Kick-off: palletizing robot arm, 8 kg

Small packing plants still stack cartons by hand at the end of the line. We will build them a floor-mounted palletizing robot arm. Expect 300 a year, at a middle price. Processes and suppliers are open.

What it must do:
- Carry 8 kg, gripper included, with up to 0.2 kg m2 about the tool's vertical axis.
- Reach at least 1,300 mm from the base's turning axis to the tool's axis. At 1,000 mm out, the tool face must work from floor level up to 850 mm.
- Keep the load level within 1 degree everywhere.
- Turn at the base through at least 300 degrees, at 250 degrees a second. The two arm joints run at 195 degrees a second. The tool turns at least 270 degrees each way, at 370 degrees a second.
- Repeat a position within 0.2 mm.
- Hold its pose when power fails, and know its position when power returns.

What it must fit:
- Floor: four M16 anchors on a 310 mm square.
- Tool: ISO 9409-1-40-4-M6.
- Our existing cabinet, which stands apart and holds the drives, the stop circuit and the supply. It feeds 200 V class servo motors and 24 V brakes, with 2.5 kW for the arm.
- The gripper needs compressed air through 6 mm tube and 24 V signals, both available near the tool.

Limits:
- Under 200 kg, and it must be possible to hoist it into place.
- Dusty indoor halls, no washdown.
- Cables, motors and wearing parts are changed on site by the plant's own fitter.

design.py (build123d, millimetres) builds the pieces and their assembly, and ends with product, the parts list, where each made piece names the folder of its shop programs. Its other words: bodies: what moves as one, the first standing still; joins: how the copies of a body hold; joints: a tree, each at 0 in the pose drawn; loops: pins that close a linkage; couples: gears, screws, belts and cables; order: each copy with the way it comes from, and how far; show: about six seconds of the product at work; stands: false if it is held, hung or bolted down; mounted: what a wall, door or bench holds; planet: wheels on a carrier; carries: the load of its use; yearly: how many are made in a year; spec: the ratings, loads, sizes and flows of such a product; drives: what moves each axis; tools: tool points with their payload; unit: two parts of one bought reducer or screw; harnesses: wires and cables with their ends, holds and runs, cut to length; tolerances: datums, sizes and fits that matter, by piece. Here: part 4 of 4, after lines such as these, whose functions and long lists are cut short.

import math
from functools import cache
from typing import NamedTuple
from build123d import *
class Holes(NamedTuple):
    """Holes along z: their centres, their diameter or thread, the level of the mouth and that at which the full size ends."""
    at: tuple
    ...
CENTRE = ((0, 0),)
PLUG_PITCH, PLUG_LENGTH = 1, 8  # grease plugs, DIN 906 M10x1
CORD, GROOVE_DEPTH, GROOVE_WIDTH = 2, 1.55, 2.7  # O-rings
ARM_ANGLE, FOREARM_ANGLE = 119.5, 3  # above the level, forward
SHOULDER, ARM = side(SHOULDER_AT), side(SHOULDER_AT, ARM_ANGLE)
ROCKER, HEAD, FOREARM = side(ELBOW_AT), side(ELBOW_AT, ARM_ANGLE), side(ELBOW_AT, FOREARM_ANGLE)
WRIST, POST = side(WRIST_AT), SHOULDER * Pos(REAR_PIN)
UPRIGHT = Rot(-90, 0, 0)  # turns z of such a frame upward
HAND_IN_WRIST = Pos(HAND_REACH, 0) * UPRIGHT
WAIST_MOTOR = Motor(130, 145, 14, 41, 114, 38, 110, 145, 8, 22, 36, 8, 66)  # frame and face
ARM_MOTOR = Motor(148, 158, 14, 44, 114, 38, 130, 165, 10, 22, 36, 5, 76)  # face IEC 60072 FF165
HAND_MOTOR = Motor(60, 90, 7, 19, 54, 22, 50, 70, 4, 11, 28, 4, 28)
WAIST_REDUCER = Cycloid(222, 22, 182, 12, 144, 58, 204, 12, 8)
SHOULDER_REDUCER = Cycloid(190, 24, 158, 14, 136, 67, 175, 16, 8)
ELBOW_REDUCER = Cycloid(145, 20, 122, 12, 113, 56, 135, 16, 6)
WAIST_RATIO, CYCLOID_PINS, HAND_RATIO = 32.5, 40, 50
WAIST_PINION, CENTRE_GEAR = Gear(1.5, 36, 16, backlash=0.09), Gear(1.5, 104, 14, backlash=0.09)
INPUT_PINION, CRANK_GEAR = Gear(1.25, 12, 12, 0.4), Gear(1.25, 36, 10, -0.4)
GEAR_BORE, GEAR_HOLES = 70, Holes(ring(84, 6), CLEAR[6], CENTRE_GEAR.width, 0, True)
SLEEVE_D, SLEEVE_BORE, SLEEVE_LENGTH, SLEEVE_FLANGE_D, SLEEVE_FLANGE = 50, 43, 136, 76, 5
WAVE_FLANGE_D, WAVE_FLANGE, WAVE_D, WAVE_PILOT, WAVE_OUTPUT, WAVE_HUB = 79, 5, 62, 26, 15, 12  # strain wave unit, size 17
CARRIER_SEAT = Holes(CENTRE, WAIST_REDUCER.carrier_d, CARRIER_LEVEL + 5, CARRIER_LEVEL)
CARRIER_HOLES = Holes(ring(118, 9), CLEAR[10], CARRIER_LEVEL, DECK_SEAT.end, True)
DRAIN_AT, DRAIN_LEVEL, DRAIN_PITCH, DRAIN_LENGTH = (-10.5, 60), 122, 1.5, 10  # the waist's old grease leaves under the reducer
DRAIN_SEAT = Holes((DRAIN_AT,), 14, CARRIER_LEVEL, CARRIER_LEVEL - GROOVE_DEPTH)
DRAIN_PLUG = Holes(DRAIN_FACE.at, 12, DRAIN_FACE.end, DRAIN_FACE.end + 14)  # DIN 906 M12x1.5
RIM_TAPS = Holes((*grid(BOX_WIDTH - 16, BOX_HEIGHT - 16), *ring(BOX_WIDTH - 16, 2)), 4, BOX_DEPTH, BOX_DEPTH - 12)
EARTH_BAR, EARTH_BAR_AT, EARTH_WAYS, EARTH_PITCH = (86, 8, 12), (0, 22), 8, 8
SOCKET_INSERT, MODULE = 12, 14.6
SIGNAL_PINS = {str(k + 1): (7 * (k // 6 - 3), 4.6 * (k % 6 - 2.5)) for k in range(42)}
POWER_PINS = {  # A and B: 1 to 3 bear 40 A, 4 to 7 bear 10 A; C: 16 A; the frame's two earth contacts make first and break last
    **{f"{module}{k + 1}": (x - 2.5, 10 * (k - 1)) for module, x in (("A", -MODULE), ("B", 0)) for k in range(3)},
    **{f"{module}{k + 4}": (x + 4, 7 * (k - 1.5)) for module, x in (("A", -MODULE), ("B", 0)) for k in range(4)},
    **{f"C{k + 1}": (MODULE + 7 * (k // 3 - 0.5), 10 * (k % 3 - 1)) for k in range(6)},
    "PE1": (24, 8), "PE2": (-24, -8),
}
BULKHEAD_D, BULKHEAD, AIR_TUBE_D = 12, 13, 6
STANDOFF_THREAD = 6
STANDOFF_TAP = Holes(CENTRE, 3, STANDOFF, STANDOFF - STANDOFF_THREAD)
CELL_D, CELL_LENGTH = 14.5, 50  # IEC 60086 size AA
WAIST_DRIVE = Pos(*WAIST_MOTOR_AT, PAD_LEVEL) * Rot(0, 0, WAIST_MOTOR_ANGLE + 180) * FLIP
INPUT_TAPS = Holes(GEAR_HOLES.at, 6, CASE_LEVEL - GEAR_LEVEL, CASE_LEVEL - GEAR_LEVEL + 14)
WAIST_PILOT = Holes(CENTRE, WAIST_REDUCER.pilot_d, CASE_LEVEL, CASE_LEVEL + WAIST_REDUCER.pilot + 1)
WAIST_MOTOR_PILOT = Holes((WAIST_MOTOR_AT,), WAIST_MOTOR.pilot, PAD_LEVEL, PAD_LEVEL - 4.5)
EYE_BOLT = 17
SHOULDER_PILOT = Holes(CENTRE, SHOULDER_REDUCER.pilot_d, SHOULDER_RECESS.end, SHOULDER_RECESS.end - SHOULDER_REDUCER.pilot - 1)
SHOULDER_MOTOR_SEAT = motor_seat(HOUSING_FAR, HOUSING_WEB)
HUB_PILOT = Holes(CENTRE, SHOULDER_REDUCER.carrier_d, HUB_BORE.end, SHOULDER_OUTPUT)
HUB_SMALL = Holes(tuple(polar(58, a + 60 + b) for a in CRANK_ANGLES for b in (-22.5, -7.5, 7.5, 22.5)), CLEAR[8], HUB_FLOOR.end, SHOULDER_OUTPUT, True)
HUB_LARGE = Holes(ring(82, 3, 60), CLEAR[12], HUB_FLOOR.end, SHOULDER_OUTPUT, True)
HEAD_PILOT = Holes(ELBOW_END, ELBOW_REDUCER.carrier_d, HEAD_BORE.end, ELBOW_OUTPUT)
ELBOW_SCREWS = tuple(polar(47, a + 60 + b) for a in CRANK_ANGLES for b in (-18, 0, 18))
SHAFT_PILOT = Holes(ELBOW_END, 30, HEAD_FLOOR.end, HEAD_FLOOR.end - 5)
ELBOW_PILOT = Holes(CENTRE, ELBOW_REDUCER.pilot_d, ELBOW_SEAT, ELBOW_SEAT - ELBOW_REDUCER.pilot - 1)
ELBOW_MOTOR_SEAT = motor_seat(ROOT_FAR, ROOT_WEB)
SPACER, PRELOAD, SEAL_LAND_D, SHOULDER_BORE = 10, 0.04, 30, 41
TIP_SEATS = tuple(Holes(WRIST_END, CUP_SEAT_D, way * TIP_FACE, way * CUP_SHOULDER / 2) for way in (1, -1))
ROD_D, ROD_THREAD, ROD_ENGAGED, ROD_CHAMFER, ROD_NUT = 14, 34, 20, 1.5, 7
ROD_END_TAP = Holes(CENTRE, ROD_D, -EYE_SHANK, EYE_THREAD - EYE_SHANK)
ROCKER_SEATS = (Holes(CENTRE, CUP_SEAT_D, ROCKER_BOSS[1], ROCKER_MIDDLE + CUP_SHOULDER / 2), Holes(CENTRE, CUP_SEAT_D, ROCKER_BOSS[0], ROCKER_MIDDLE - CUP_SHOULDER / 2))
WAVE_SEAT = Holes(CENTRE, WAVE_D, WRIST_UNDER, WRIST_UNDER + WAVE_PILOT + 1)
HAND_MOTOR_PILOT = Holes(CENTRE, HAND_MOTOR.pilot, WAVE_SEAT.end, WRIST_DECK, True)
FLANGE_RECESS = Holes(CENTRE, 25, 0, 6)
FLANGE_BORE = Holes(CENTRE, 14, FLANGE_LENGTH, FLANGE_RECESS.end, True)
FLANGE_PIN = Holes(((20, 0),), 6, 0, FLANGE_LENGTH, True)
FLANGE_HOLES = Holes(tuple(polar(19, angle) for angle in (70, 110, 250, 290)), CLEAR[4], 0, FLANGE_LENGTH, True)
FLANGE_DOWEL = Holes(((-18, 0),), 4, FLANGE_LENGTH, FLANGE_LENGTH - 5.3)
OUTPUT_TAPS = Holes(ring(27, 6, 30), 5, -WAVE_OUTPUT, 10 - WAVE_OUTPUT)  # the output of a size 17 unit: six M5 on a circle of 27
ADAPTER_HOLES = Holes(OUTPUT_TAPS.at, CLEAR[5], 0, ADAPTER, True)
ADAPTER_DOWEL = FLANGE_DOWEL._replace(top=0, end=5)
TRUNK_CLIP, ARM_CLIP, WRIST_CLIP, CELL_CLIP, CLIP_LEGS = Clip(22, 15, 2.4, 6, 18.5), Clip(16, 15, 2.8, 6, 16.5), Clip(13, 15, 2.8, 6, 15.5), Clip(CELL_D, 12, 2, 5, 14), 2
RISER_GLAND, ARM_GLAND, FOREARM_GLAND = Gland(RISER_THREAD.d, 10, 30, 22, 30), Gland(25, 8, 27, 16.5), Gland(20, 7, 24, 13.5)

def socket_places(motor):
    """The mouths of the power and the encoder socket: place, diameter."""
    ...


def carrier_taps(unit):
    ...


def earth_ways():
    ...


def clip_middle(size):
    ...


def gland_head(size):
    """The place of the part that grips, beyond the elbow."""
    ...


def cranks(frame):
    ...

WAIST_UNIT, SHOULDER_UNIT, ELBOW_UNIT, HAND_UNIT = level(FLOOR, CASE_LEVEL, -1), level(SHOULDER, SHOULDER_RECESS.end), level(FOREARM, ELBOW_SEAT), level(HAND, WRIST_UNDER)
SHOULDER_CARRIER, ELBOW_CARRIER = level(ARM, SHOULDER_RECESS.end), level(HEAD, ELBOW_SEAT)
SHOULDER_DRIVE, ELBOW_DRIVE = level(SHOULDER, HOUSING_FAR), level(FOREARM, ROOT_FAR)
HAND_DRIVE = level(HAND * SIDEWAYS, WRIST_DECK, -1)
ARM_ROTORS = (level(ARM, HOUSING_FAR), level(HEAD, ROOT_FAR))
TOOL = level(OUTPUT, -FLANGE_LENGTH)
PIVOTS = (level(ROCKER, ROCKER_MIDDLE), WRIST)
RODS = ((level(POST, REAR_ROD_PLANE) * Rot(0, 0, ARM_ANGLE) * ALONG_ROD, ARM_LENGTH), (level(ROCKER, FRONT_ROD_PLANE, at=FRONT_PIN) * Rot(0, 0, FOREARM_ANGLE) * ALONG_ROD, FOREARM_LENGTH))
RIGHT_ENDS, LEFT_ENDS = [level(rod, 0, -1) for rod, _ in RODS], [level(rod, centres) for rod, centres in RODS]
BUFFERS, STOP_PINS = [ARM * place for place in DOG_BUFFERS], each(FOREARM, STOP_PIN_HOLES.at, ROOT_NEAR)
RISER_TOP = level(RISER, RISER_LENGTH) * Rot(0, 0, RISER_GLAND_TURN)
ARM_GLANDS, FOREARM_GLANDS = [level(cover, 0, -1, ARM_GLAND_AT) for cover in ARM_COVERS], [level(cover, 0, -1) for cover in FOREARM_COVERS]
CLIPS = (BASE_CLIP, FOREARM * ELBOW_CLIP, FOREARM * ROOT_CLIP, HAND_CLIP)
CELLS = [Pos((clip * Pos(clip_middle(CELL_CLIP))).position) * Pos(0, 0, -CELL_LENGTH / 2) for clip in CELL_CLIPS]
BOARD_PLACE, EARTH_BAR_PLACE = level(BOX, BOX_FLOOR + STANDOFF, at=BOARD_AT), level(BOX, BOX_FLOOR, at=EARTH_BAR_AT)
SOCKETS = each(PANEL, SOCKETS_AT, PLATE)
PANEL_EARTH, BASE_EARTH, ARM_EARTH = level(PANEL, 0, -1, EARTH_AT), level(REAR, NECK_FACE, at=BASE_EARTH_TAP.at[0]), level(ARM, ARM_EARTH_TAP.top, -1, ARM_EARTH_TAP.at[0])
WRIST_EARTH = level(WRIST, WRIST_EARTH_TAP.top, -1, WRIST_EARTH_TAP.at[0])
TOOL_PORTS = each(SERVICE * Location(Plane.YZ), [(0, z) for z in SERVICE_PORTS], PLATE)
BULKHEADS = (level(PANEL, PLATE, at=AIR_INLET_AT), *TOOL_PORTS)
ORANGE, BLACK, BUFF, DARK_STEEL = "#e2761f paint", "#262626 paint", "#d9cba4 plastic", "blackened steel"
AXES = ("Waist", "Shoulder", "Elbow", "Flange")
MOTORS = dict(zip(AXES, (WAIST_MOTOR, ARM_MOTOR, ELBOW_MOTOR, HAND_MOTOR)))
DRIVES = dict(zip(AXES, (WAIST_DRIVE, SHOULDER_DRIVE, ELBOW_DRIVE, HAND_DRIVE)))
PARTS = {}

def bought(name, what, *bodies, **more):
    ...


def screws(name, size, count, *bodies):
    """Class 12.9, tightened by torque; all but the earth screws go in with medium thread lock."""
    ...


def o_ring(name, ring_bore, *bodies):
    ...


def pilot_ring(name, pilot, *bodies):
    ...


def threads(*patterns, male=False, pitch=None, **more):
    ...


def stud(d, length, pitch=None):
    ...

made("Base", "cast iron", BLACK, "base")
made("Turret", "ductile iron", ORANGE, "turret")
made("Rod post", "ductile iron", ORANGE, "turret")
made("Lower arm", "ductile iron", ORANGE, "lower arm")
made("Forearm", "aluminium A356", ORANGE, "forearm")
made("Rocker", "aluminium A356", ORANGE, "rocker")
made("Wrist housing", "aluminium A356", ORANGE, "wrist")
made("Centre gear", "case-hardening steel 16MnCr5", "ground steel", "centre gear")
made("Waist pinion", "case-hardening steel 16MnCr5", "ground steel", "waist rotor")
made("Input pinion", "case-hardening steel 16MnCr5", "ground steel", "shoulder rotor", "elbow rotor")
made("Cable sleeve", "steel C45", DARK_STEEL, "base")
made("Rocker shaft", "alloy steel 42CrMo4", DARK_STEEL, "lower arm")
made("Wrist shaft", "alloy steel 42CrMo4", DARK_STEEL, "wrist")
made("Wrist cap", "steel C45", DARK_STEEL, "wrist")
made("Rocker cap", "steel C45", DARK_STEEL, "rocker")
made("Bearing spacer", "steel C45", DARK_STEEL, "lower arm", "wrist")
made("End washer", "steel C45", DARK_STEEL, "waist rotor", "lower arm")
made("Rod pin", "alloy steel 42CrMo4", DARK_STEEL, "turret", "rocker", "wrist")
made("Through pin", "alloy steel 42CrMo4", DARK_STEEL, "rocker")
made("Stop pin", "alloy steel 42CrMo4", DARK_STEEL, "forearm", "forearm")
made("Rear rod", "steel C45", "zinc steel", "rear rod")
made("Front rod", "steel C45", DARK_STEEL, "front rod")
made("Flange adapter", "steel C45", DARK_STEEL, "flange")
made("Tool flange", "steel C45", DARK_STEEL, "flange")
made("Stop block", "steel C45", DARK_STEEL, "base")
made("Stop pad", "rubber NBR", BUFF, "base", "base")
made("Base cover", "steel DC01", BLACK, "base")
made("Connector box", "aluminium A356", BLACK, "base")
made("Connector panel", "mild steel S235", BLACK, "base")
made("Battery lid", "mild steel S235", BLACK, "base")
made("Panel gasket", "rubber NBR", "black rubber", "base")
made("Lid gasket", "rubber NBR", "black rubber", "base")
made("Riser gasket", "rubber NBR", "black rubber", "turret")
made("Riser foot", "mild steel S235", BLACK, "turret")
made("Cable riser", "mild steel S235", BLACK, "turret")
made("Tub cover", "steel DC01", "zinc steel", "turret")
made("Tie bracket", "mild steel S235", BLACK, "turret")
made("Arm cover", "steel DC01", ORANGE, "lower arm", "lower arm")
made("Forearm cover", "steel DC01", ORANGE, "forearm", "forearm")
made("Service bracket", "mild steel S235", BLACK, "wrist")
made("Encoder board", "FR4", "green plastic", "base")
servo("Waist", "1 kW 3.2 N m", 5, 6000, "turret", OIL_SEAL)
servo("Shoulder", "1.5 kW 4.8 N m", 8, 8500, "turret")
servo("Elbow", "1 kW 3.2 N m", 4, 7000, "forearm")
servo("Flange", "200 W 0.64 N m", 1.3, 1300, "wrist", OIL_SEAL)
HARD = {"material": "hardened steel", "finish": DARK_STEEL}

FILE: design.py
WAIST_GEARBOX = "hollow cycloidal reducer size 50, 32.5 to 1, 490 N m, with angular-contact main bearings for 1764 N m and an output lip seal"
bought("Waist reducer case", WAIST_GEARBOX, "turret", grams=6600, **HARD)
bought("Waist reducer carrier", WAIST_GEARBOX, "base", grams=5600, threads=threads(*carrier_taps(WAIST_REDUCER)), **HARD)
bought("Waist reducer input", WAIST_GEARBOX, "centre gear", grams=2100, threads=threads(INPUT_TAPS), **HARD)
for axis, unit, what, case_body, grams in (("Shoulder", SHOULDER_REDUCER, "cycloidal reducer size 40, 121 to 1, 412 N m, with angular-contact main bearings for 1666 N m and an output lip seal", "turret", 9500),
                                           ("Elbow", ELBOW_REDUCER, "cycloidal reducer size 20, 121 to 1, 167 N m, with angular-contact main bearings for 882 N m and an output lip seal", "forearm", 4700)):
    bought(f"{axis} reducer case", what, case_body, grams=0.38 * grams, **HARD)
    bought(f"{axis} reducer carrier", what, "lower arm", grams=0.5 * grams, threads=threads(*carrier_taps(unit)), **HARD)
    bought(f"{axis} reducer crank", what, *[f"{axis.lower()} crank {k}" for k in (1, 2, 3)], grams=0.04 * grams, material="hardened steel", finish="ground steel")
    pilot_ring(f"{axis} case seal", unit.pilot_d, case_body)
    pilot_ring(f"{axis} carrier seal", unit.carrier_d, "lower arm")
WAVE_GEARBOX = "strain wave reducer, unit 17 with crossed roller bearing and an output lip seal, 50 to 1, 16 N m"
bought("Circular spline", WAVE_GEARBOX, "wrist", grams=390, **HARD)
bought("Flexspline", WAVE_GEARBOX, "flange", grams=220, threads=threads(OUTPUT_TAPS), **HARD)
bought("Wave generator", WAVE_GEARBOX, "flange rotor", grams=70, **HARD)
TAPER_BEARING = "taper roller bearing 32005, 25 x 47 x 15"
bought("Bearing outer ring", TAPER_BEARING, "rocker", "rocker", "forearm", "forearm", material="bearing steel 100Cr6", finish="ground steel", grams=36)
bought("Bearing inner ring", TAPER_BEARING, "lower arm", "lower arm", "wrist", "wrist", material="bearing steel 100Cr6", finish="ground steel", grams=74)
for name, hand, pin_bodies in (("Rod end", "right", ("turret", "rocker")), ("Left rod end", "left", ("rocker", "wrist"))):
    what = f"spherical rod eye ISO 12240-4 K with a lip seal on each side, tapped M14 {hand}-hand, 24 kN"
    bought(name, what, "rear rod", "front rod", material="steel", finish=DARK_STEEL, grams=122, threads=threads(ROD_END_TAP, hand=hand))
    bought(f"{name} ball", what, *pin_bodies, material="bearing steel", finish="chrome", grams=38)
bought("Rod nut", "ISO4035 M14", "rear rod", "front rod", finish=DARK_STEEL)
bought("Left rod nut", "thin hexagon nut M14, left-hand", "rear rod", "front rod", material="steel", finish=DARK_STEEL, grams=12, threads=threads(Holes(CENTRE, ROD_D, 0, ROD_NUT), hand="left"))
bought("Rod end washer", "large washer ISO7093 M6", "turret", "rocker", "wrist", "rocker", material="steel", finish="zinc steel", grams=2.8)
bought("Generator washer", "fender washer 4.3 x 16 x 1.6", "flange rotor", material="steel", finish="zinc steel", grams=2.3)
bought("Pinion screw seal", "bonded seal M5, 5.7 x 9 x 1, nitrile lip", "shoulder rotor", "elbow rotor", material="steel", finish="zinc steel", grams=0.2)
RUBBER = {"material": "rubber NBR", "finish": "black rubber"}
bought("Waist lip seal", "rotary shaft seal 50 x 72 x 8, type A, nbr", "turret", grams=36, **RUBBER)
bought("Pinion lip seal", "rotary shaft seal 35 x 52 x 7, type A, fkm", "turret", "forearm", grams=18, material="rubber FKM", finish="black rubber")
bought("Pivot lip seal", "rotary shaft seal 30 x 47 x 7, type A, nbr", "rocker", "forearm", "forearm", grams=16, **RUBBER)
pilot_ring("Waist case seal", WAIST_REDUCER.pilot_d, "turret")
o_ring("Sleeve seal", SLEEVE_D + 4, "base")
o_ring("Drain seal", DRAIN_SEAT.d - 2 * CORD, "base")
o_ring("Waist motor seal", WAIST_MOTOR.pilot + 3, "turret")
o_ring("Arm motor seal", ARM_MOTOR.pilot + 3, "turret", "forearm")
pilot_ring("Flange case seal", WAVE_D, "wrist")
o_ring("Flange motor seal", HAND_MOTOR.pilot + 3, "wrist")
bought("Pinion key", "parallel key DIN6885 A 6x6x22", "waist rotor", "shoulder rotor", "elbow rotor", material="steel C45", finish="steel", grams=6)
bought("Flange motor key", "parallel key DIN6885 A 4x4x14", "flange rotor", material="steel C45", finish="steel", grams=1.7)
bought("Post dowel", "ISO2338 6x16", "turret", "turret")
bought("Flange dowel", "diamond locating pin 4 m6 x 10", "flange", material="hardened steel", finish="ground steel", grams=0.9)
bought("Lifting eye", "eye bolt DIN580 M10, 230 kg, steel C15E, zinc-plated", *4 * ["turret"], material="forged steel C15E", finish="zinc steel", grams=93, threads=stud(10, EYE_BOLT))
bought("Grease plug", "taper screw plug DIN906 M10x1, steel, hexagon socket 5", "turret", "turret", "lower arm", "lower arm", "rocker", material="steel", finish=DARK_STEEL, grams=3.9, threads=stud(10, PLUG_LENGTH, PLUG_PITCH))
bought("Drain plug", "taper screw plug DIN906 M12x1.5, steel, hexagon socket 6", "base", material="steel", finish=DARK_STEEL, grams=7, threads=stud(DRAIN_PLUG.d, DRAIN_LENGTH, DRAIN_PITCH))
bought("Grease nipple", "grease nipple DIN71412 A M10x1", "forearm", material="steel", finish="zinc steel", grams=7, threads=stud(10, 5.5, PLUG_PITCH))
bought("Buffer", "polyurethane stop buffer 24 x 16 with steel seat, for M6", "lower arm", "lower arm", material="polyurethane rubber", finish=BUFF, grams=10)
bought("Stop bush", "polyurethane buffer bush 24 x 14 for a pin of 12, 90 Shore A", "forearm", "forearm", material="polyurethane rubber", finish=BUFF, grams=6)
for name, size, bodies in (("Trunk clip", TRUNK_CLIP, ("base",)), ("Arm clip", ARM_CLIP, ("forearm",)), ("Wrist clip", WRIST_CLIP, ("forearm", "wrist")), ("Cell clip", CELL_CLIP, ("base", "base"))):
    bought(name, f"P-clip {int(size.d)} mm, band {size.width} wide, lined steel, M{size.screw}", *bodies, material="steel", finish=DARK_STEEL, grams=12)
NYLON = {"material": "PA6", "finish": "black plastic"}
for name, size, body, grams in (("Arm gland", ARM_GLAND, "lower arm", 16), ("Forearm gland", FOREARM_GLAND, "forearm", 10)):
    bought(name, f"split cable gland M{size.d} x 1.5, two halves with a slit insert", body, body, grams=grams, threads=stud(size.d, size.thread), **NYLON)
    bought(f"{name} nut", f"split hex lock nut M{size.d}x1.5", body, body, grams=1, threads=threads(Holes(CENTRE, size.d, 0, 3)), **NYLON)
bought("Riser gland", "split cable gland M40 x 1.5, 30 degree swivel elbow, two halves with a slit insert for two sleeves", "turret", grams=50, threads=stud(RISER_GLAND.d, RISER_GLAND.thread), **NYLON)
bought("Power socket", "heavy-duty modular panel connector size 10 B, 400 V, crimp pins: 6 of 40 A, 6 of 16 A, 8 auxiliary, leading PE", "base", material="aluminium", finish="dark grey paint", grams=230)
bought("Signal socket", "heavy-duty panel connector size 10 B, 42 crimp sockets, gold contacts", "base", material="aluminium", finish="dark grey paint", grams=190)
bought("Air union", "push-in bulkhead union for 6 mm tube, M12x1", "base", "wrist", material="brass", finish="nickel", grams=16, threads=stud(BULKHEAD_D, BULKHEAD, 1))
bought("Tool socket", "M12 panel socket, 5 poles, A-coded", "wrist", material="brass", finish="nickel", grams=16, threads=stud(BULKHEAD_D, BULKHEAD, 1))
bought("Bulkhead nut", "hex lock nut M12x1, 15 across flats, 2.5 high", "base", "wrist", "wrist", material="brass", finish="nickel", grams=2, threads=threads(Holes(CENTRE, BULKHEAD_D, 0, 2.5), pitch=1))
bought("Earth bar", "brass earth terminal bar 8 x 12, 8 ways", "base", material="brass", finish="brass", grams=60)
bought("Standoff", "hexagon standoff M3x25, male and female", *4 * ["base"], material="brass", finish="brass", grams=5, threads=stud(3, STANDOFF_THREAD) + threads(STANDOFF_TAP))
bought("Cell", "primary cell ER14505 3.6 V 2.6 Ah with leads and plug, encoder backup", "base", "base", material="steel", finish="#5b3f8f plastic", grams=19)
screws("Base cover screw", "M5x12", 6, "base")
screws("Stop screw", "M10x40", 2, "base")
screws("Box screw", "M5x16", 4, "base")
screws("Earth bar screw", "M4x16", 2, "base")
screws("Board screw", "M3x6", 4, "base")
screws("Cell screw", "M5x8", 2, "base")
screws("Panel screw", "M4x16", len(RIM_TAPS.at), "base")
screws("Lid screw", "M4x10", 4, "base")
screws("Socket screw", "M4x8", 8, "base")
screws("Panel earth screw", "M4x6", 1, "base")
screws("Earth screw", "M5x12", 1, "base", "lower arm", "wrist")
screws("Waist case screw", "M8x35", WAIST_REDUCER.screws, "turret")
screws("Waist carrier screw", "M10x35", len(CARRIER_HOLES.at), "base")
screws("Centre gear screw", "M6x25", len(GEAR_HOLES.at), "centre gear")
screws("Sleeve screw", "M4x12", 4, "base")
screws("Waist motor screw", "M8x25", 4, "turret")
screws("End screw with thread lock", "M8x20", 1, "waist rotor", "lower arm")
screws("Riser screw", "M5x12", 4, "turret")
screws("Tub screw", "M4x10", 4, "turret")
screws("Post screw", "M8x30", 4, "turret")
screws("Tie bracket screw", "M4x10", 2, "turret")
screws("Shoulder case screw", "M8x40", SHOULDER_REDUCER.screws, "turret")
screws("Shoulder motor screw", "M10x30", 4, "turret")
screws("Pinion screw", "M5x100", 1, "shoulder rotor", "elbow rotor")
screws("Hub screw", "M8x30", len(HUB_SMALL.at), "lower arm")
screws("Large hub screw", "M12x40", len(HUB_LARGE.at), "lower arm")
screws("Arm cover screw", "M4x8", 8, "lower arm")
screws("Elbow case screw", "M6x35", ELBOW_REDUCER.screws, "forearm")
screws("Elbow carrier screw", "M8x30", len(ELBOW_SCREWS), "lower arm")
screws("Elbow motor screw", "M10x30", 4, "forearm")
screws("Forearm cover screw", "M4x8", 8, "forearm")
screws("Buffer screw", "M6x12", 2, "lower arm")
screws("Rocker shaft screw", "M6x20", 6, "lower arm")
screws("Rocker cap screw", "M3x10", 4, "rocker")
screws("Pin screw", "M4x12", 6, "turret", "rocker", "wrist", "rocker")
screws("Rod end screw", "M6x12", 1, "turret", "rocker", "wrist", "rocker")
screws("Wrist shaft screw", "M4x12", 6, "wrist")
screws("Wrist cap screw", "M8x35", 1, "wrist")
screws("Gauge screw", "M5x12", 2, "wrist")
screws("Flange case screw", "M4x12", 8, "wrist")
screws("Generator screw", "M4x12", 1, "flange rotor")
screws("Flange motor screw", "M4x16", 4, "wrist")
screws("Adapter screw", "M5x12", len(ADAPTER_HOLES.at), "flange")
screws("Tool flange screw", "M4x12", len(FLANGE_HOLES.at), "flange")
screws("Service screw", "M4x10", 2, "wrist")
screws("Clip screw", "M6x12", 1, "base", "forearm", "forearm", "wrist")

BODIES = {}
for name, (_, bodies) in PARTS.items():
    for k, body in enumerate(bodies, 1):
        BODIES.setdefault(body, []).append(f"{name}-{k}")


# ======== Order of assembly

def spot(frame, x=0, y=0, z=0):
    return [round(v, 3) for v in (frame * Pos(x, y, z)).position]


def way(frame, x=0, y=0, z=1):
    return [round(v, 6) for v in (frame * Pos(x, y, z)).position - frame.position]


def copies(*names):
    """All copies of each piece; a name that has its number stands for itself."""
    return [copy for name in names for copy in ([f"{name}-{k + 1}" for k in range(len(PARTS[name][1]))] if name in PARTS else [name])]


def some(name, first, last):
    return [f"{name}-{k}" for k in range(first, last + 1)]


def put(source, travel, *steps):
    """Steps that all come from one side; a list goes on in one step."""
    return [{"put": copies(*step) if isinstance(step, list) else copies(step), "from": source, "travel": travel} for step in steps]


def group(name, first, *steps):
    return {"group": name, "steps": [{"put": copies(*first)}, *steps]}


def motor_group(axis, rotor, key, seal, *on_shaft):
    parts = [f"{axis} motor {part}" for part in ("stator", "rotor", "brake", "encoder")]
    return group(f"{axis.lower()} motor", parts, *put(way(rotor, 1, 0, 0), 10, key), *put(way(rotor), 130, seal, *on_shaft))


def reducer_parts(axis, third):
    return [f"{axis} reducer {part}" for part in ("case", "carrier", third)]


def rod_group(k, name):
    rod = RODS[k - 1][0]
    return group(name.lower(), [name], *put(way(rod, 0, 0, -1), 40, f"Rod nut-{k}", [f"Rod end-{k}", f"Rod end ball-{k}"]), *put(way(rod), 40, f"Left rod nut-{k}", [f"Left rod end-{k}", f"Left rod end ball-{k}"]))


def cover_group(link, k):
    return group(f"{link.lower()} cover {k}", [f"{link} cover-{k}"], *put(FAR, 20, f"{link} gland-{k}"), *put(NEAR, 20, f"{link} gland nut-{k}"))


ABOVE, BELOW, NEAR, FAR, BEHIND, AHEAD = [0, 0, 1], [0, 0, -1], [0, -1, 0], [0, 1, 0], [-1, 0, 0], [1, 0, 0]
# Flange sealant goes between the carriers and the lower arm, under the rocker's cap, behind the connector box and on the base cover
ORDER = [
    {"put": ["Base-1"]},
    group("turret", ["Turret"], *put(BELOW, 80, "Waist lip seal")),
    group("waist", reducer_parts("Waist", "input"), *put(ABOVE, 70, "Waist case seal", "Centre gear", "Centre gear screw"), *put(BELOW, 150, "Sleeve seal", "Cable sleeve", "Sleeve screw"),
          *put(ABOVE, 100, "@turret"), *put(BELOW, 80, "Waist case screw")),
    *put(FAR, 20, "Drain plug"), *put(ABOVE, 120, "Drain seal", "@waist"), *put(BELOW, 50, "Waist carrier screw"),
    group("riser", ["Riser foot"], *put(ABOVE, 20, "Cable riser")), *put(ABOVE, 20, "Grease plug-1"),
    *[{"put": [what], "path": [[0, 0, 70], [-40, 0, 0], [0, 0, 200]]} for what in ("Riser gasket-1", "@riser")], *put(ABOVE, 30, "Riser screw"),
    motor_group("Waist", WAIST_DRIVE, "Pinion key-1", "Waist motor seal", "Waist pinion", "End washer-1", "End screw with thread lock-1"),
    *put(ABOVE, 200, "@waist motor", "Waist motor screw", "Grease plug-2", "Post dowel", "Rod post", "Post screw", "Lifting eye"),
    *put(NEAR, 30, "Tie bracket", "Tie bracket screw"),
    group("waist stop", ["Stop block"], *put(NEAR, 10, "Stop pad-1"), *put(FAR, 10, "Stop pad-2")), *put(BEHIND, 60, "@waist stop"), *put(ABOVE, 40, "Stop screw"),

    group("shoulder reducer", reducer_parts("Shoulder", "crank"), *put(FAR, 20, "Shoulder case seal"), *put(NEAR, 20, "Shoulder carrier seal")),
    *put(NEAR, 100, "@shoulder reducer", "Shoulder case screw"),
    group("lower arm", ["Lower arm"], *[step for k in (1, 2) for step in put(way(BUFFERS[k - 1]), 30, f"Buffer-{k}", f"Buffer screw-{k}")]),
    *put(NEAR, 90, "@lower arm", "Hub screw", "Large hub screw", "Grease plug-3"),
    motor_group("Shoulder", ARM_ROTORS[0], "Pinion key-2", "Arm motor seal-1", "Input pinion-1", "Pinion screw seal-1", "Pinion screw-1"),
    *put(FAR, 180, "Pinion lip seal-1", "@shoulder motor", "Shoulder motor screw"),

    group("forearm", reducer_parts("Elbow", "crank"), *put(FAR, 80, "Elbow case seal", "Forearm", "Pinion lip seal-2", ["Bearing outer ring-3", "Bearing inner ring-3"], "Pivot lip seal-2"),
          *put(NEAR, 80, "Elbow carrier seal", "Elbow case screw", "Bearing spacer-2", ["Bearing outer ring-4", "Bearing inner ring-4"], "Pivot lip seal-3", "Stop bush", "Stop pin"),
          *put(way(FOREARM * UPRIGHT), 20, "Grease nipple")),
    *put(FAR, 60, "@forearm"), *put(NEAR, 90, "Elbow carrier screw"), *put(way(ARM, 0, -1, 0), 20, "Grease plug-4"),
    motor_group("Elbow", ARM_ROTORS[1], "Pinion key-3", "Arm motor seal-2", "Input pinion-2", "Pinion screw seal-2", "Pinion screw-2"),
    *put(FAR, 180, "@elbow motor", "Elbow motor screw"),

    group("rocker", ["Rocker"], *put(FAR, 50, ["Bearing outer ring-1", "Bearing inner ring-1"], "Pivot lip seal-1"), *put(NEAR, 60, "Bearing spacer-1", ["Bearing outer ring-2", "Bearing inner ring-2"])),
    *put(NEAR, 100, "Rocker shaft", "Rocker shaft screw", "@rocker", "End washer-2", "End screw with thread lock-2", "Rocker cap", "Rocker cap screw", "Grease plug-5"),

    group("wrist", ["Circular spline", "Flexspline"], *put(ABOVE, 60, "Flange case seal", "Wrist housing"), *put(BELOW, 40, "Flange case screw", "Flange adapter", "Adapter screw", "Flange dowel", "Tool flange", "Tool flange screw")),
    # the cap goes in first, and backs the far cone while the shaft is pressed through
    *put(AHEAD, 90, "@wrist"), *put(FAR, 60, "Wrist cap"), *put(NEAR, 110, "Wrist shaft", "Wrist shaft screw", "Gauge screw"), *put(FAR, 60, "Wrist cap screw"),
    motor_group("Flange", HAND_DRIVE, "Flange motor key", "Flange motor seal", "Wave generator", "Generator washer", "Generator screw"), *put(ABOVE, 150, "@flange motor", "Flange motor screw"),
    *put(FAR, 70, "Service bracket", "Service screw"), *put(AHEAD, 30, ["Air union-2", "Tool socket"]), *put(BEHIND, 20, some("Bulkhead nut", 2, 3)),

    rod_group(1, "Rear rod"), rod_group(2, "Front rod"),
    *put(NEAR, 70, "Rod pin", some("Pin screw", 1, 18), "@rear rod"),
    {"put": ["@front rod"], "path": [[0, -24, 0], [0, 0, 80]]},
    *put(NEAR, 90, "Through pin", some("Pin screw", 19, 24), some("Rod end washer", 1, 3), some("Rod end screw", 1, 3)), *put(FAR, 20, "Rod end washer-4", "Rod end screw-4"),

    *[group(f"cell {k}", [f"Cell clip-{k}"], *put(ABOVE, 50, f"Cell-{k}")) for k in (1, 2)],
    *put(BEHIND, 100, "Connector box", "Box screw", "Earth bar", "Earth bar screw", "Standoff", "Encoder board", "Board screw", "@cell 1", "@cell 2", "Cell screw", "Panel gasket"),
    # the harness is laid; clips and split glands close round it, and the panel is wired before it is screwed on
    *put(BELOW, 90, "Trunk clip-1", "Clip screw-1"), *put(ABOVE, 20, "Riser gland"), *put(BEHIND, 100, "Earth screw-1"),
    *[step for k, (clip, place) in enumerate(zip(copies("Arm clip", "Wrist clip"), CLIPS[1:]), 2) for step in put(way(place), 15, clip, f"Clip screw-{k}")],
    group("panel", ["Connector panel"], *put(BEHIND, 40, ["Power socket", "Signal socket", "Air union-1"], "Socket screw"), *put(AHEAD, 20, ["Bulkhead nut-1", "Panel earth screw"])),
    *put(BEHIND, 40, "@panel", "Panel screw"),
    *[cover_group(link, k) for link in ("Arm", "Forearm") for k in (1, 2)],
    *put(FAR, 70, some("Earth screw", 2, 3)), *put(FAR, 20, "@arm cover 1", "@arm cover 2", "Arm cover screw", "@forearm cover 1", "@forearm cover 2", "Forearm cover screw"),
    *put(BEHIND, 20, "Lid gasket", "Battery lid", "Lid screw"), *put(ABOVE, 20, "Tub cover", "Tub screw"), *put(BELOW, 20, "Base cover", "Base cover screw"),
]


# ======== Wiring
# The servo drives, the 24 V supply, their fuses and the two-channel stop circuit, which cuts the drives and drops the brakes, are in the cabinet.
# 200 V phases, rated and peak: waist 5.6 and 16 A, shoulder 8.2 and 18 A, on the power socket's 40 A pins; elbow 5.6 and 7.5 A, flange 1.6 and 2.5 A, on its 16 A pins.
# Earth: the socket's leading contacts feed the panel and the earth bar; from the bar, one wire each goes to the base, the lower arm, the wrist and the four motors.
# Turret and forearm take it from their motors, on bare faces.
# 24 V brakes, on the power socket's 10 A pins: 0.8 A each, 0.3 A at the flange, in the motor's power plug.
# 5 V encoders, signal socket: 0.15 A and an RS-485 pair each; each screen runs from the motor's plug to a pin of its own.
# 3.6 V turn counters, the board's J1: two cells on J2 and J3, each behind a fuse and a diode, 0.15 mA in all.
# 24 V tool, signal socket: 1 A, one input and one output, screened, to the wrist's M12 socket. Air, 6 bar, runs beside it.
# Outside the castings every power wire lies in a closed polyurethane sleeve, on which the glands and the plugs seal.

PHASES = {"Waist": ("AWG16", 5.6, 0.8), "Shoulder": ("AWG14", 8.2, 0.8), "Elbow": ("AWG16", 5.6, 0.8), "Flange": ("AWG18", 1.6, 0.3)}  # size, amps, the brake's amps
FEEDS = {"Waist": "A1 A2 A3 A4 A5", "Shoulder": "B1 B2 B3 B4 B5", "Elbow": "C1 C2 C3 A6 A7", "Flange": "C4 C5 C6 B6 B7"}  # U, V, W and the brake at the power socket
MOTOR_PINS = {**dict.fromkeys(AXES[:3], "1 2 6 4 5"), "Flange": "1 2 3 4 5"}  # the same at an M23 5+PE and at an M-coded M12 5+PE
BOND = "2.5 mm2 flex green-yellow"
TOOL_LINES = (("+24V", "brown", 1), ("TOOL_IN", "white", 0.01), ("0V", "blue", 1), ("TOOL_OUT", "black", 0.5), ("SCREEN", "screen", 0))


def encoder_lines(k):
    return ((f"+5V_{k}", "red", 0.15), (f"0V_{k}", "black", 0.15), (f"SD{k}_P", "blue", 0.03), (f"SD{k}_N", "violet", 0.03), (f"SCREEN{k}", "screen", 0), ("VBAT", "brown", 0.001), ("GND", "grey", 0.001))


def motor_wires(k, axis):
    size, amps, brake = PHASES[axis]
    plug = f"{axis.lower()} power"
    lines = [*[(f"{phase}{k}", f"{size} flex 600 V {colour}", amps) for phase, colour in zip("UVW", ("red", "white", "black"))], (f"BRAKE{k}+", "AWG22 flex yellow", brake), (f"BRAKE{k}-", "AWG22 flex blue", brake)]
    return [*[[net, f"power.{feed}", f"{plug}.{pin}", wire, load] for (net, wire, load), feed, pin in zip(lines, FEEDS[axis].split(), MOTOR_PINS[axis].split())],
            ["PE", f"earth bar.{k}", f"{plug}.PE", f"{size} flex green-yellow"]]


def encoder_cable(k, axis):
    cores = [[net, f"{k}{pin}", str(pin), colour, amps] for pin, (net, colour, amps) in enumerate(encoder_lines(k), 1)]
    return {"kind": "6x0.14 screened robot cable, twisted pairs", "d": 4.6, "from": "jackets", "to": f"{axis.lower()} encoder", "cores": cores}


def encoder_tails(k):
    """Behind the signal socket the jacket ends: the battery's pair goes on to the board, the other pairs and the screen's drain wire to a row of the socket."""
    ends = [*[f"signal.{6 * (k - 1) + pin}" for pin in range(1, 6)], f"J1.{2 * k - 1}", f"J1.{2 * k}"]
    return [[net, f"jackets.{k}{pin}", end, f"AWG26 flex {colour.replace('screen', 'green')}", amps] for pin, ((net, colour, amps), end) in enumerate(zip(encoder_lines(k), ends), 1)]


def socket_end(name, place, pins, amps):
    """The crimped contacts are pushed into the insert once the harness is drawn in."""
    return {"on": "Connector panel-1", "drawn": name, "by": f"heavy-duty {len(pins)}", "amps": amps, "fitted_in_place": True, "at": spot(place, z=-SOCKET_INSERT), "out": AHEAD,
            "pins": {pin: spot(place, *at, -SOCKET_INSERT) for pin, at in pins.items()}}


def bar_end(ways):
    pins = {str(k): spot(EARTH_BAR_PLACE, x, -EARTH_BAR[1] / 2, EARTH_BAR[2] / 2) for k, x in enumerate(ways, 1)}
    return {"on": "Earth bar-1", "by": "ferrule", "at": spot(EARTH_BAR_PLACE, sum(ways) / len(ways), -EARTH_BAR[1] / 2, EARTH_BAR[2] / 2), "out": BELOW, "pins": pins}


def motor_ends(axis, plugs, leaves):
    """The angled power and encoder plugs of a motor, which go on after the harness is drawn through the arms."""
    drive = DRIVES[axis]
    return {f"{axis.lower()} {end}": {"on": f"{axis} motor {part}-1", "by": plug, "at": spot(drive, *at), "out": way(drive, -1, 0, 0), "exit": way(drive, *leaves), "fitted_in_place": True, "keyed": "coded insert and axis label"}
            for end, part, plug, (at, _) in zip(("power", "encoder"), ("stator", "encoder"), plugs, socket_places(MOTORS[axis]))}


def earth_end(screw, d, place, out):
    return {"on": screw, "by": f"ring M{d}", "at": spot(place), "out": out, "row": way(place)}


def clip_hold(name, place, size):
    return {"by": name, "at": spot(place, *clip_middle(size)), "along": way(place, 0, 1, 0)}


def gland_hold(name, place, size):
    head = place * gland_head(size)
    return {"by": name, "at": spot(head, z=size.height - 8), "along": way(head)}


def sleeved(*via):
    return {"via": list(via), "cover": "sleeve"}


ARM_HARNESS = {
    "name": "Arm",
    "after": "Panel gasket-1",
    "ends": {
        "power": socket_end("Power socket-1", SOCKETS[0], POWER_PINS, 16),
        "signal": socket_end("Signal socket-1", SOCKETS[1], SIGNAL_PINS, 10),
        "jackets": {"by": "strip", "at": spot(SOCKETS[1], -6, 0, -SOCKET_INSERT - 28), "along": [1, 0.4, 0]},
        "J1": {"board": "Encoder board-1", "ref": "J1"},
        "earth feed": bar_end(earth_ways()[:2]),
        "earth bar": bar_end(earth_ways()[2:]),
        "panel earth": earth_end("Panel earth screw-1", 4, PANEL_EARTH, FAR),
        "base earth": earth_end("Earth screw-1", 5, BASE_EARTH, NEAR),
        "arm earth": earth_end("Earth screw-2", 5, ARM_EARTH, way(ARM, 0, -1, 0)),
        "wrist earth": earth_end("Earth screw-3", 5, WRIST_EARTH, ABOVE),
        "air in": {"on": "Air union-1", "by": "fitting", "at": spot(BULKHEADS[0], z=-BULKHEAD), "out": AHEAD},
        **motor_ends("Waist", ("M23 6", "M17 7"), (0, -1, 0)),
        **motor_ends("Shoulder", ("M23 6", "M17 7"), (0, 0, 1)),
        **motor_ends("Elbow", ("M23 6", "M17 7"), (0, 0, 1)),
        **motor_ends("Flange", ("M12 power 6", "M12 8"), (0, 0, 1)),
        "air out": {"on": "Air union-2", "by": "fitting", "at": spot(TOOL_PORTS[0], z=-BULKHEAD), "out": BEHIND},
        "tool": {"on": "Tool socket-1", "by": "solder", "at": spot(TOOL_PORTS[1], z=-BULKHEAD), "out": BEHIND, "pitch": 2},
    },

    "holds": {
        "base": clip_hold("Trunk clip-1", CLIPS[0], TRUNK_CLIP),
        "turret": gland_hold("Riser gland-1", RISER_TOP, RISER_GLAND),
        "motors": {"at": [26, 108, 478], "along": [0.2, 0.6, -0.8]},
        "waist motor": {"at": [-8, 196, 420], "along": [-0.7, 0.7, 0]},
        "arm in": gland_hold("Arm gland-1", ARM_GLANDS[0], ARM_GLAND),
        "arm out": gland_hold("Arm gland-2", ARM_GLANDS[1], ARM_GLAND),
        "elbow": clip_hold("Arm clip-1", CLIPS[1], ARM_CLIP),
        "elbow motor": {"at": spot(FOREARM, -106, 56, -84), "along": way(FOREARM, 0, -0.7, -0.7)},
        "root": clip_hold("Wrist clip-1", CLIPS[2], WRIST_CLIP),
        "forearm in": gland_hold("Forearm gland-1", FOREARM_GLANDS[0], FOREARM_GLAND),
        "forearm out": gland_hold("Forearm gland-2", FOREARM_GLANDS[1], FOREARM_GLAND),
        "wrist": clip_hold("Wrist clip-2", CLIPS[3], WRIST_CLIP),
    },
    "runs": [
        ["power", 70, "panel earth"], ["power", 150, [-235, 75, 110], "earth feed"], ["earth feed", 85, "base earth"], ["earth bar", 120, "base"], ["arm in", 110, "arm earth"], ["wrist", 70, "wrist earth"],
        # slack in the box lets the panel come off for wiring
        {"via": ["power", 215, [-215, 45, 40], [-175, 35, 85], "base"], "cover": "ties"}, ["air in", 195, [-235, 0, 100], [-190, -5, 45], "base"],
        ["signal", 29, "jackets"], ["jackets", 185, [-195, -25, 45], [-160, -40, 80], "base"], {"via": ["jackets", 150, [-250, -30, 105], "J1"], "cover": "twisted"},
        {"via": ["base", 586, [-40, 0, 52], [0, 0, 110], [0, 0, 300], [0, 0, 495], "turret"], "cover": "braid"},  # twists in the waist's sleeve and the riser
        sleeved("turret", 215, [-55, 40, 570], [-10, 85, 540], "motors"),
        sleeved("motors", 90, "shoulder power"), ["motors", 150, "shoulder encoder"],
        sleeved("motors", 125, "waist motor"),
        sleeved("waist motor", 125, "waist power"), ["waist motor", 100, "waist encoder"],
        sleeved("turret", 630, [-70, 15, 610], [-75, 110, 670], [20, 130, 630], "arm in"),  # slack for the shoulder's travel
        sleeved("arm in", 250, spot(ARM, 292, 0, 108), "arm out"),
        sleeved("arm out", 420, [-35, 30, 730], [-100, 65, 765], [-180, 35, 825], "elbow"),
        sleeved("elbow", 90, "elbow motor"),
        sleeved("elbow motor", 95, "elbow power"), ["elbow motor", 150, "elbow encoder"],
        sleeved("elbow", 145, spot(FOREARM, -77, 77, -38), "root"),
        sleeved("root", 298, spot(FOREARM, 70, 84, -46), spot(FOREARM, 190, 35, -100), "forearm in"),
        sleeved("forearm in", 270, spot(FOREARM, 336, 24, 8), "forearm out"),
        sleeved("forearm out", 270, spot(WRIST, -115, 18, -110), spot(WRIST, -30, 12, -112), "wrist"),
        ["wrist", 64, "air out"], ["wrist", 62, "tool"],
        sleeved("wrist", 130, "flange power"), ["wrist", 158, "flange encoder"],
    ],
    "wires": [
        *[wire for k, axis in enumerate(AXES, 1) for wire in (*motor_wires(k, axis), *encoder_tails(k))],
        ["PE", "power.PE1", "earth feed.2", BOND], ["PE", "power.PE2", "panel earth.1", BOND], ["PE", "earth feed.1", "base earth.1", BOND],
        ["PE", "earth bar.5", "arm earth.1", BOND], ["PE", "earth bar.6", "wrist earth.1", BOND],
    ],
    "cables": [
        *[encoder_cable(k, axis) for k, axis in enumerate(AXES, 1)],
        {"kind": "4x0.14 screened robot cable", "d": 4.4, "from": "signal", "to": "tool", "cores": [[net, str(24 + pin), str(pin), colour, amps] for pin, (net, colour, amps) in enumerate(TOOL_LINES, 1)]},
        {"kind": "PU hose 6x4", "d": AIR_TUBE_D, "from": "air in", "to": "air out"},
    ],
}
CELL_LEADS = [{
    "name": f"Cell {k}",
    "after": "Cell screw-1",
    "ends": {"cell": {"on": f"Cell-{k}", "by": "lead", "at": spot(place, z=CELL_LENGTH), "out": ABOVE, "pitch": 4}, "plug": {"board": "Encoder board-1", "ref": f"J{1 + k}", "keyed": "either cell fits either plug"}},
    "runs": [["cell", 80, "plug"]],
    "wires": [[f"CELL{k}", "cell.1", "plug.1", "AWG26 red", 0.001], ["GND", "cell.2", "plug.2", "AWG26 black", 0.001]],
} for k, place in enumerate(CELLS, 1)]


def bored(*seats, frame=Location(), position=0.05):
    """H7 seats, each named by a point on its axis."""
    return [{"at": spot(frame, *seat.at[0], (seat.top + seat.end) / 2), "d": seat.d, "size": "H7", "position": position} for seat in seats]


def shoulders(seats):
    """The faces that the cups of a pivot bear on."""
    return [{"at": [seat.at[0][0] + SHOULDER_BORE / 2 + 1.5, 0, seat.end], "place": 0.05} for seat in seats]


def hinge(name, on, moves, frame, axis=FAR, **more):
    return {"name": name, "type": "hinge", "on": on, "moves": moves, "at": spot(frame), "axis": axis, **more}


SHOULDER_POSE, ELBOW_POSE = 90 - ARM_ANGLE, ARM_ANGLE - FOREARM_ANGLE - 90  # from the upright arm, and from the square elbow
CYCLOID_RATIO = 1 + CYCLOID_PINS * CRANK_GEAR.teeth / INPUT_PINION.teeth

product = {
    "name": "Four-axis palletizing robot arm, 8 kg",
    "yearly": 300,
    "pieces": {name: entry for name, (entry, _) in PARTS.items()},
    "bodies": BODIES,
    "joins": [
        *[[f"Stop pad-{k}", "Stop block-1", "glue"] for k in (1, 2)],
        *[[f"Cell-{k}", f"Cell clip-{k}", "clamp"] for k in (1, 2)],
        ["Cable riser-1", "Riser foot-1", "weld"],
        *[[pin, "Forearm-1", "glue"] for pin in copies("Stop pin")],  # retaining compound
        *[[f"Post dowel-{k}", "Turret-1", "press"] for k in (1, 2)],  # m6 in H7, a drive fit, and shut in
        ["Flange dowel-1", "Flange adapter-1", "press"],  # m6 in H7, a drive fit, and shut in
        *[[seal, seat, "press"] for seal, seat in zip(copies("Waist lip seal", "Pinion lip seal", "Pivot lip seal"), ("Turret-1", "Turret-1", "Forearm-1", "Rocker-1", "Forearm-1", "Forearm-1"))],
        *[[cone, shaft, "press"] for cone, shaft in zip(copies("Bearing inner ring"), ("Rocker shaft-1", "Rocker shaft-1", "Wrist shaft-1", "Wrist shaft-1"))],
        *[[cup, seat, "press"] for cup, seat in zip(copies("Bearing outer ring"), ("Rocker-1", "Rocker-1", "Forearm-1", "Forearm-1"))],
    ],
    "joints": [
        hinge("waist", "base", "turret", WAIST_UNIT, ABOVE, range=[-170, 170]),
        hinge("shoulder", "turret", "lower arm", SHOULDER_UNIT, range=[-40 - SHOULDER_POSE, 90 - SHOULDER_POSE]),
        # the controller couples shoulder and elbow, and keeps the forearm from 10 degrees above the level to 110 below, just short of the rocker's horn:
        # the elbow opens fully with the lower arm 80 or more forward, and folds fully with it 42 or less
        hinge("elbow", "lower arm", "forearm", ELBOW_UNIT, range=[-90 - ELBOW_POSE, 68 - ELBOW_POSE], after={"shoulder": 80 - SHOULDER_POSE}),
        hinge("wrist pivot", "forearm", "wrist", WRIST),
        hinge("flange", "wrist", "flange", HAND_UNIT, ABOVE, range=[-360, 360]),  # has no stop: the controller ends its travel
        hinge("rocker pivot", "lower arm", "rocker", PIVOTS[0]),
        hinge("rear rod", "turret", "rear rod", RIGHT_ENDS[0]),  # the rods hang on balls, which work as hinges
        hinge("front rod", "rocker", "front rod", RIGHT_ENDS[1]),
        hinge("centre gear", "turret", "centre gear", WAIST_UNIT, ABOVE),
        hinge("waist rotor", "turret", "waist rotor", WAIST_DRIVE, ABOVE),
        hinge("shoulder rotor", "turret", "shoulder rotor", SHOULDER_DRIVE),
        hinge("elbow rotor", "forearm", "elbow rotor", ELBOW_DRIVE),
        hinge("flange rotor", "wrist", "flange rotor", HAND_DRIVE, ABOVE),
        *[hinge(f"{axis} crank {k}", "lower arm", f"{axis} crank {k}", place) for axis, carrier in (("shoulder", SHOULDER_CARRIER), ("elbow", ELBOW_CARRIER)) for k, place in enumerate(cranks(carrier), 1)],
    ],
    "loops": [{"between": ["rear rod", "rocker"], "at": spot(LEFT_ENDS[0]), "axis": FAR}, {"between": ["front rod", "wrist"], "at": spot(LEFT_ENDS[1]), "axis": FAR}],
    "couples": [
        {"follows": "centre gear", "drive": "waist", "ratio": -WAIST_RATIO, "between": ["Waist reducer input-1", "Waist reducer carrier-1"], "unit": True},
        {"follows": "waist rotor", "drive": "centre gear", "ratio": -CENTRE_GEAR.teeth / WAIST_PINION.teeth, "between": ["Waist pinion-1", "Centre gear-1"]},
        *[{"follows": f"{axis.lower()} crank {k}", "drive": axis.lower(), "ratio": -sense * CYCLOID_PINS, "between": [f"{axis} reducer crank-{k}", f"{axis} reducer {output}-1"], "unit": True}
          for axis, sense, output in (("Shoulder", 1, "carrier"), ("Elbow", -1, "case")) for k in (1, 2, 3)],
        {"follows": "shoulder rotor", "drive": "shoulder", "ratio": CYCLOID_RATIO, "between": ["Input pinion-1", "Shoulder reducer crank-1"], "planet": True},
        {"follows": "elbow rotor", "drive": "elbow", "ratio": -CYCLOID_RATIO, "between": ["Input pinion-2", "Elbow reducer crank-1"], "planet": True},
        {"follows": "flange rotor", "drive": "flange", "ratio": -HAND_RATIO, "between": ["Wave generator-1", "Flexspline-1"], "unit": True},
    ],
    "drives": [{"joint": axis.lower(), "by": [f"{axis} motor stator-1", f"{axis} motor rotor-1"], "rated": rated, "peak": peak, "speed": speed, "brake": True}
               for axis, rated, peak, speed in zip(AXES, (250, 412, 167, 16), (700, 1029, 412, 34), (250, 195, 195, 370))],
    "tools": [{"on": "Tool flange-1", "at": spot(TOOL), "payload_kg": 8}],
    "tolerances": {
        "Base": {"features": bored(CARRIER_SEAT)},
        "Turret": {"features": bored(WAIST_PILOT, WAIST_MOTOR_PILOT) + bored(SHOULDER_PILOT, SHOULDER_MOTOR_SEAT[0], frame=SHOULDER)},
        "Lower arm": {"features": bored(HUB_PILOT, HEAD_PILOT, SHAFT_PILOT, position=0.08)},
        "Forearm": {"features": bored(ELBOW_PILOT, ELBOW_MOTOR_SEAT[0]) + shoulders(TIP_SEATS)},
        "Rocker": {"features": shoulders(ROCKER_SEATS)},
        "Wrist housing": {"features": bored(WAVE_SEAT, HAND_MOTOR_PILOT, frame=HAND_IN_WRIST)},
        "Tool flange": {"features": bored(FLANGE_RECESS, FLANGE_BORE, FLANGE_PIN, FLANGE_DOWEL, position=0.03)},
        "Flange adapter": {"features": bored(ADAPTER_DOWEL, position=0.03)},
    },
    "harnesses": [ARM_HARNESS, *CELL_LEADS],
    "order": ORDER,
    "show": [
        {"move": {"waist": -70, "shoulder": 45, "elbow": -25}, "seconds": 1},
        {"move": {"shoulder": 72, "elbow": -18}, "seconds": 0.7},
        {"move": {"shoulder": 35, "elbow": -25}, "seconds": 0.7},
        {"move": {"waist": 105, "flange": 180}, "seconds": 1.4},
        {"move": {"shoulder": 88, "elbow": -58}, "seconds": 0.8},
        {"move": {"shoulder": 45, "elbow": -35}, "seconds": 0.7},
        {"move": {"waist": 0, "shoulder": 0, "elbow": 0, "flange": 0}, "seconds": 1.1},
    ],
    "carries": [{"on": ["Tool flange-1"], "newtons": 80}],
    "stands": False,
    "mounted": ["Base-1"],
    "spec": {"grams": 160000, "volts": 200, "watts": 2500, "mates": [["Tool flange-1", "PCD 40"], ["Base-1", "holes 310"]]},
}
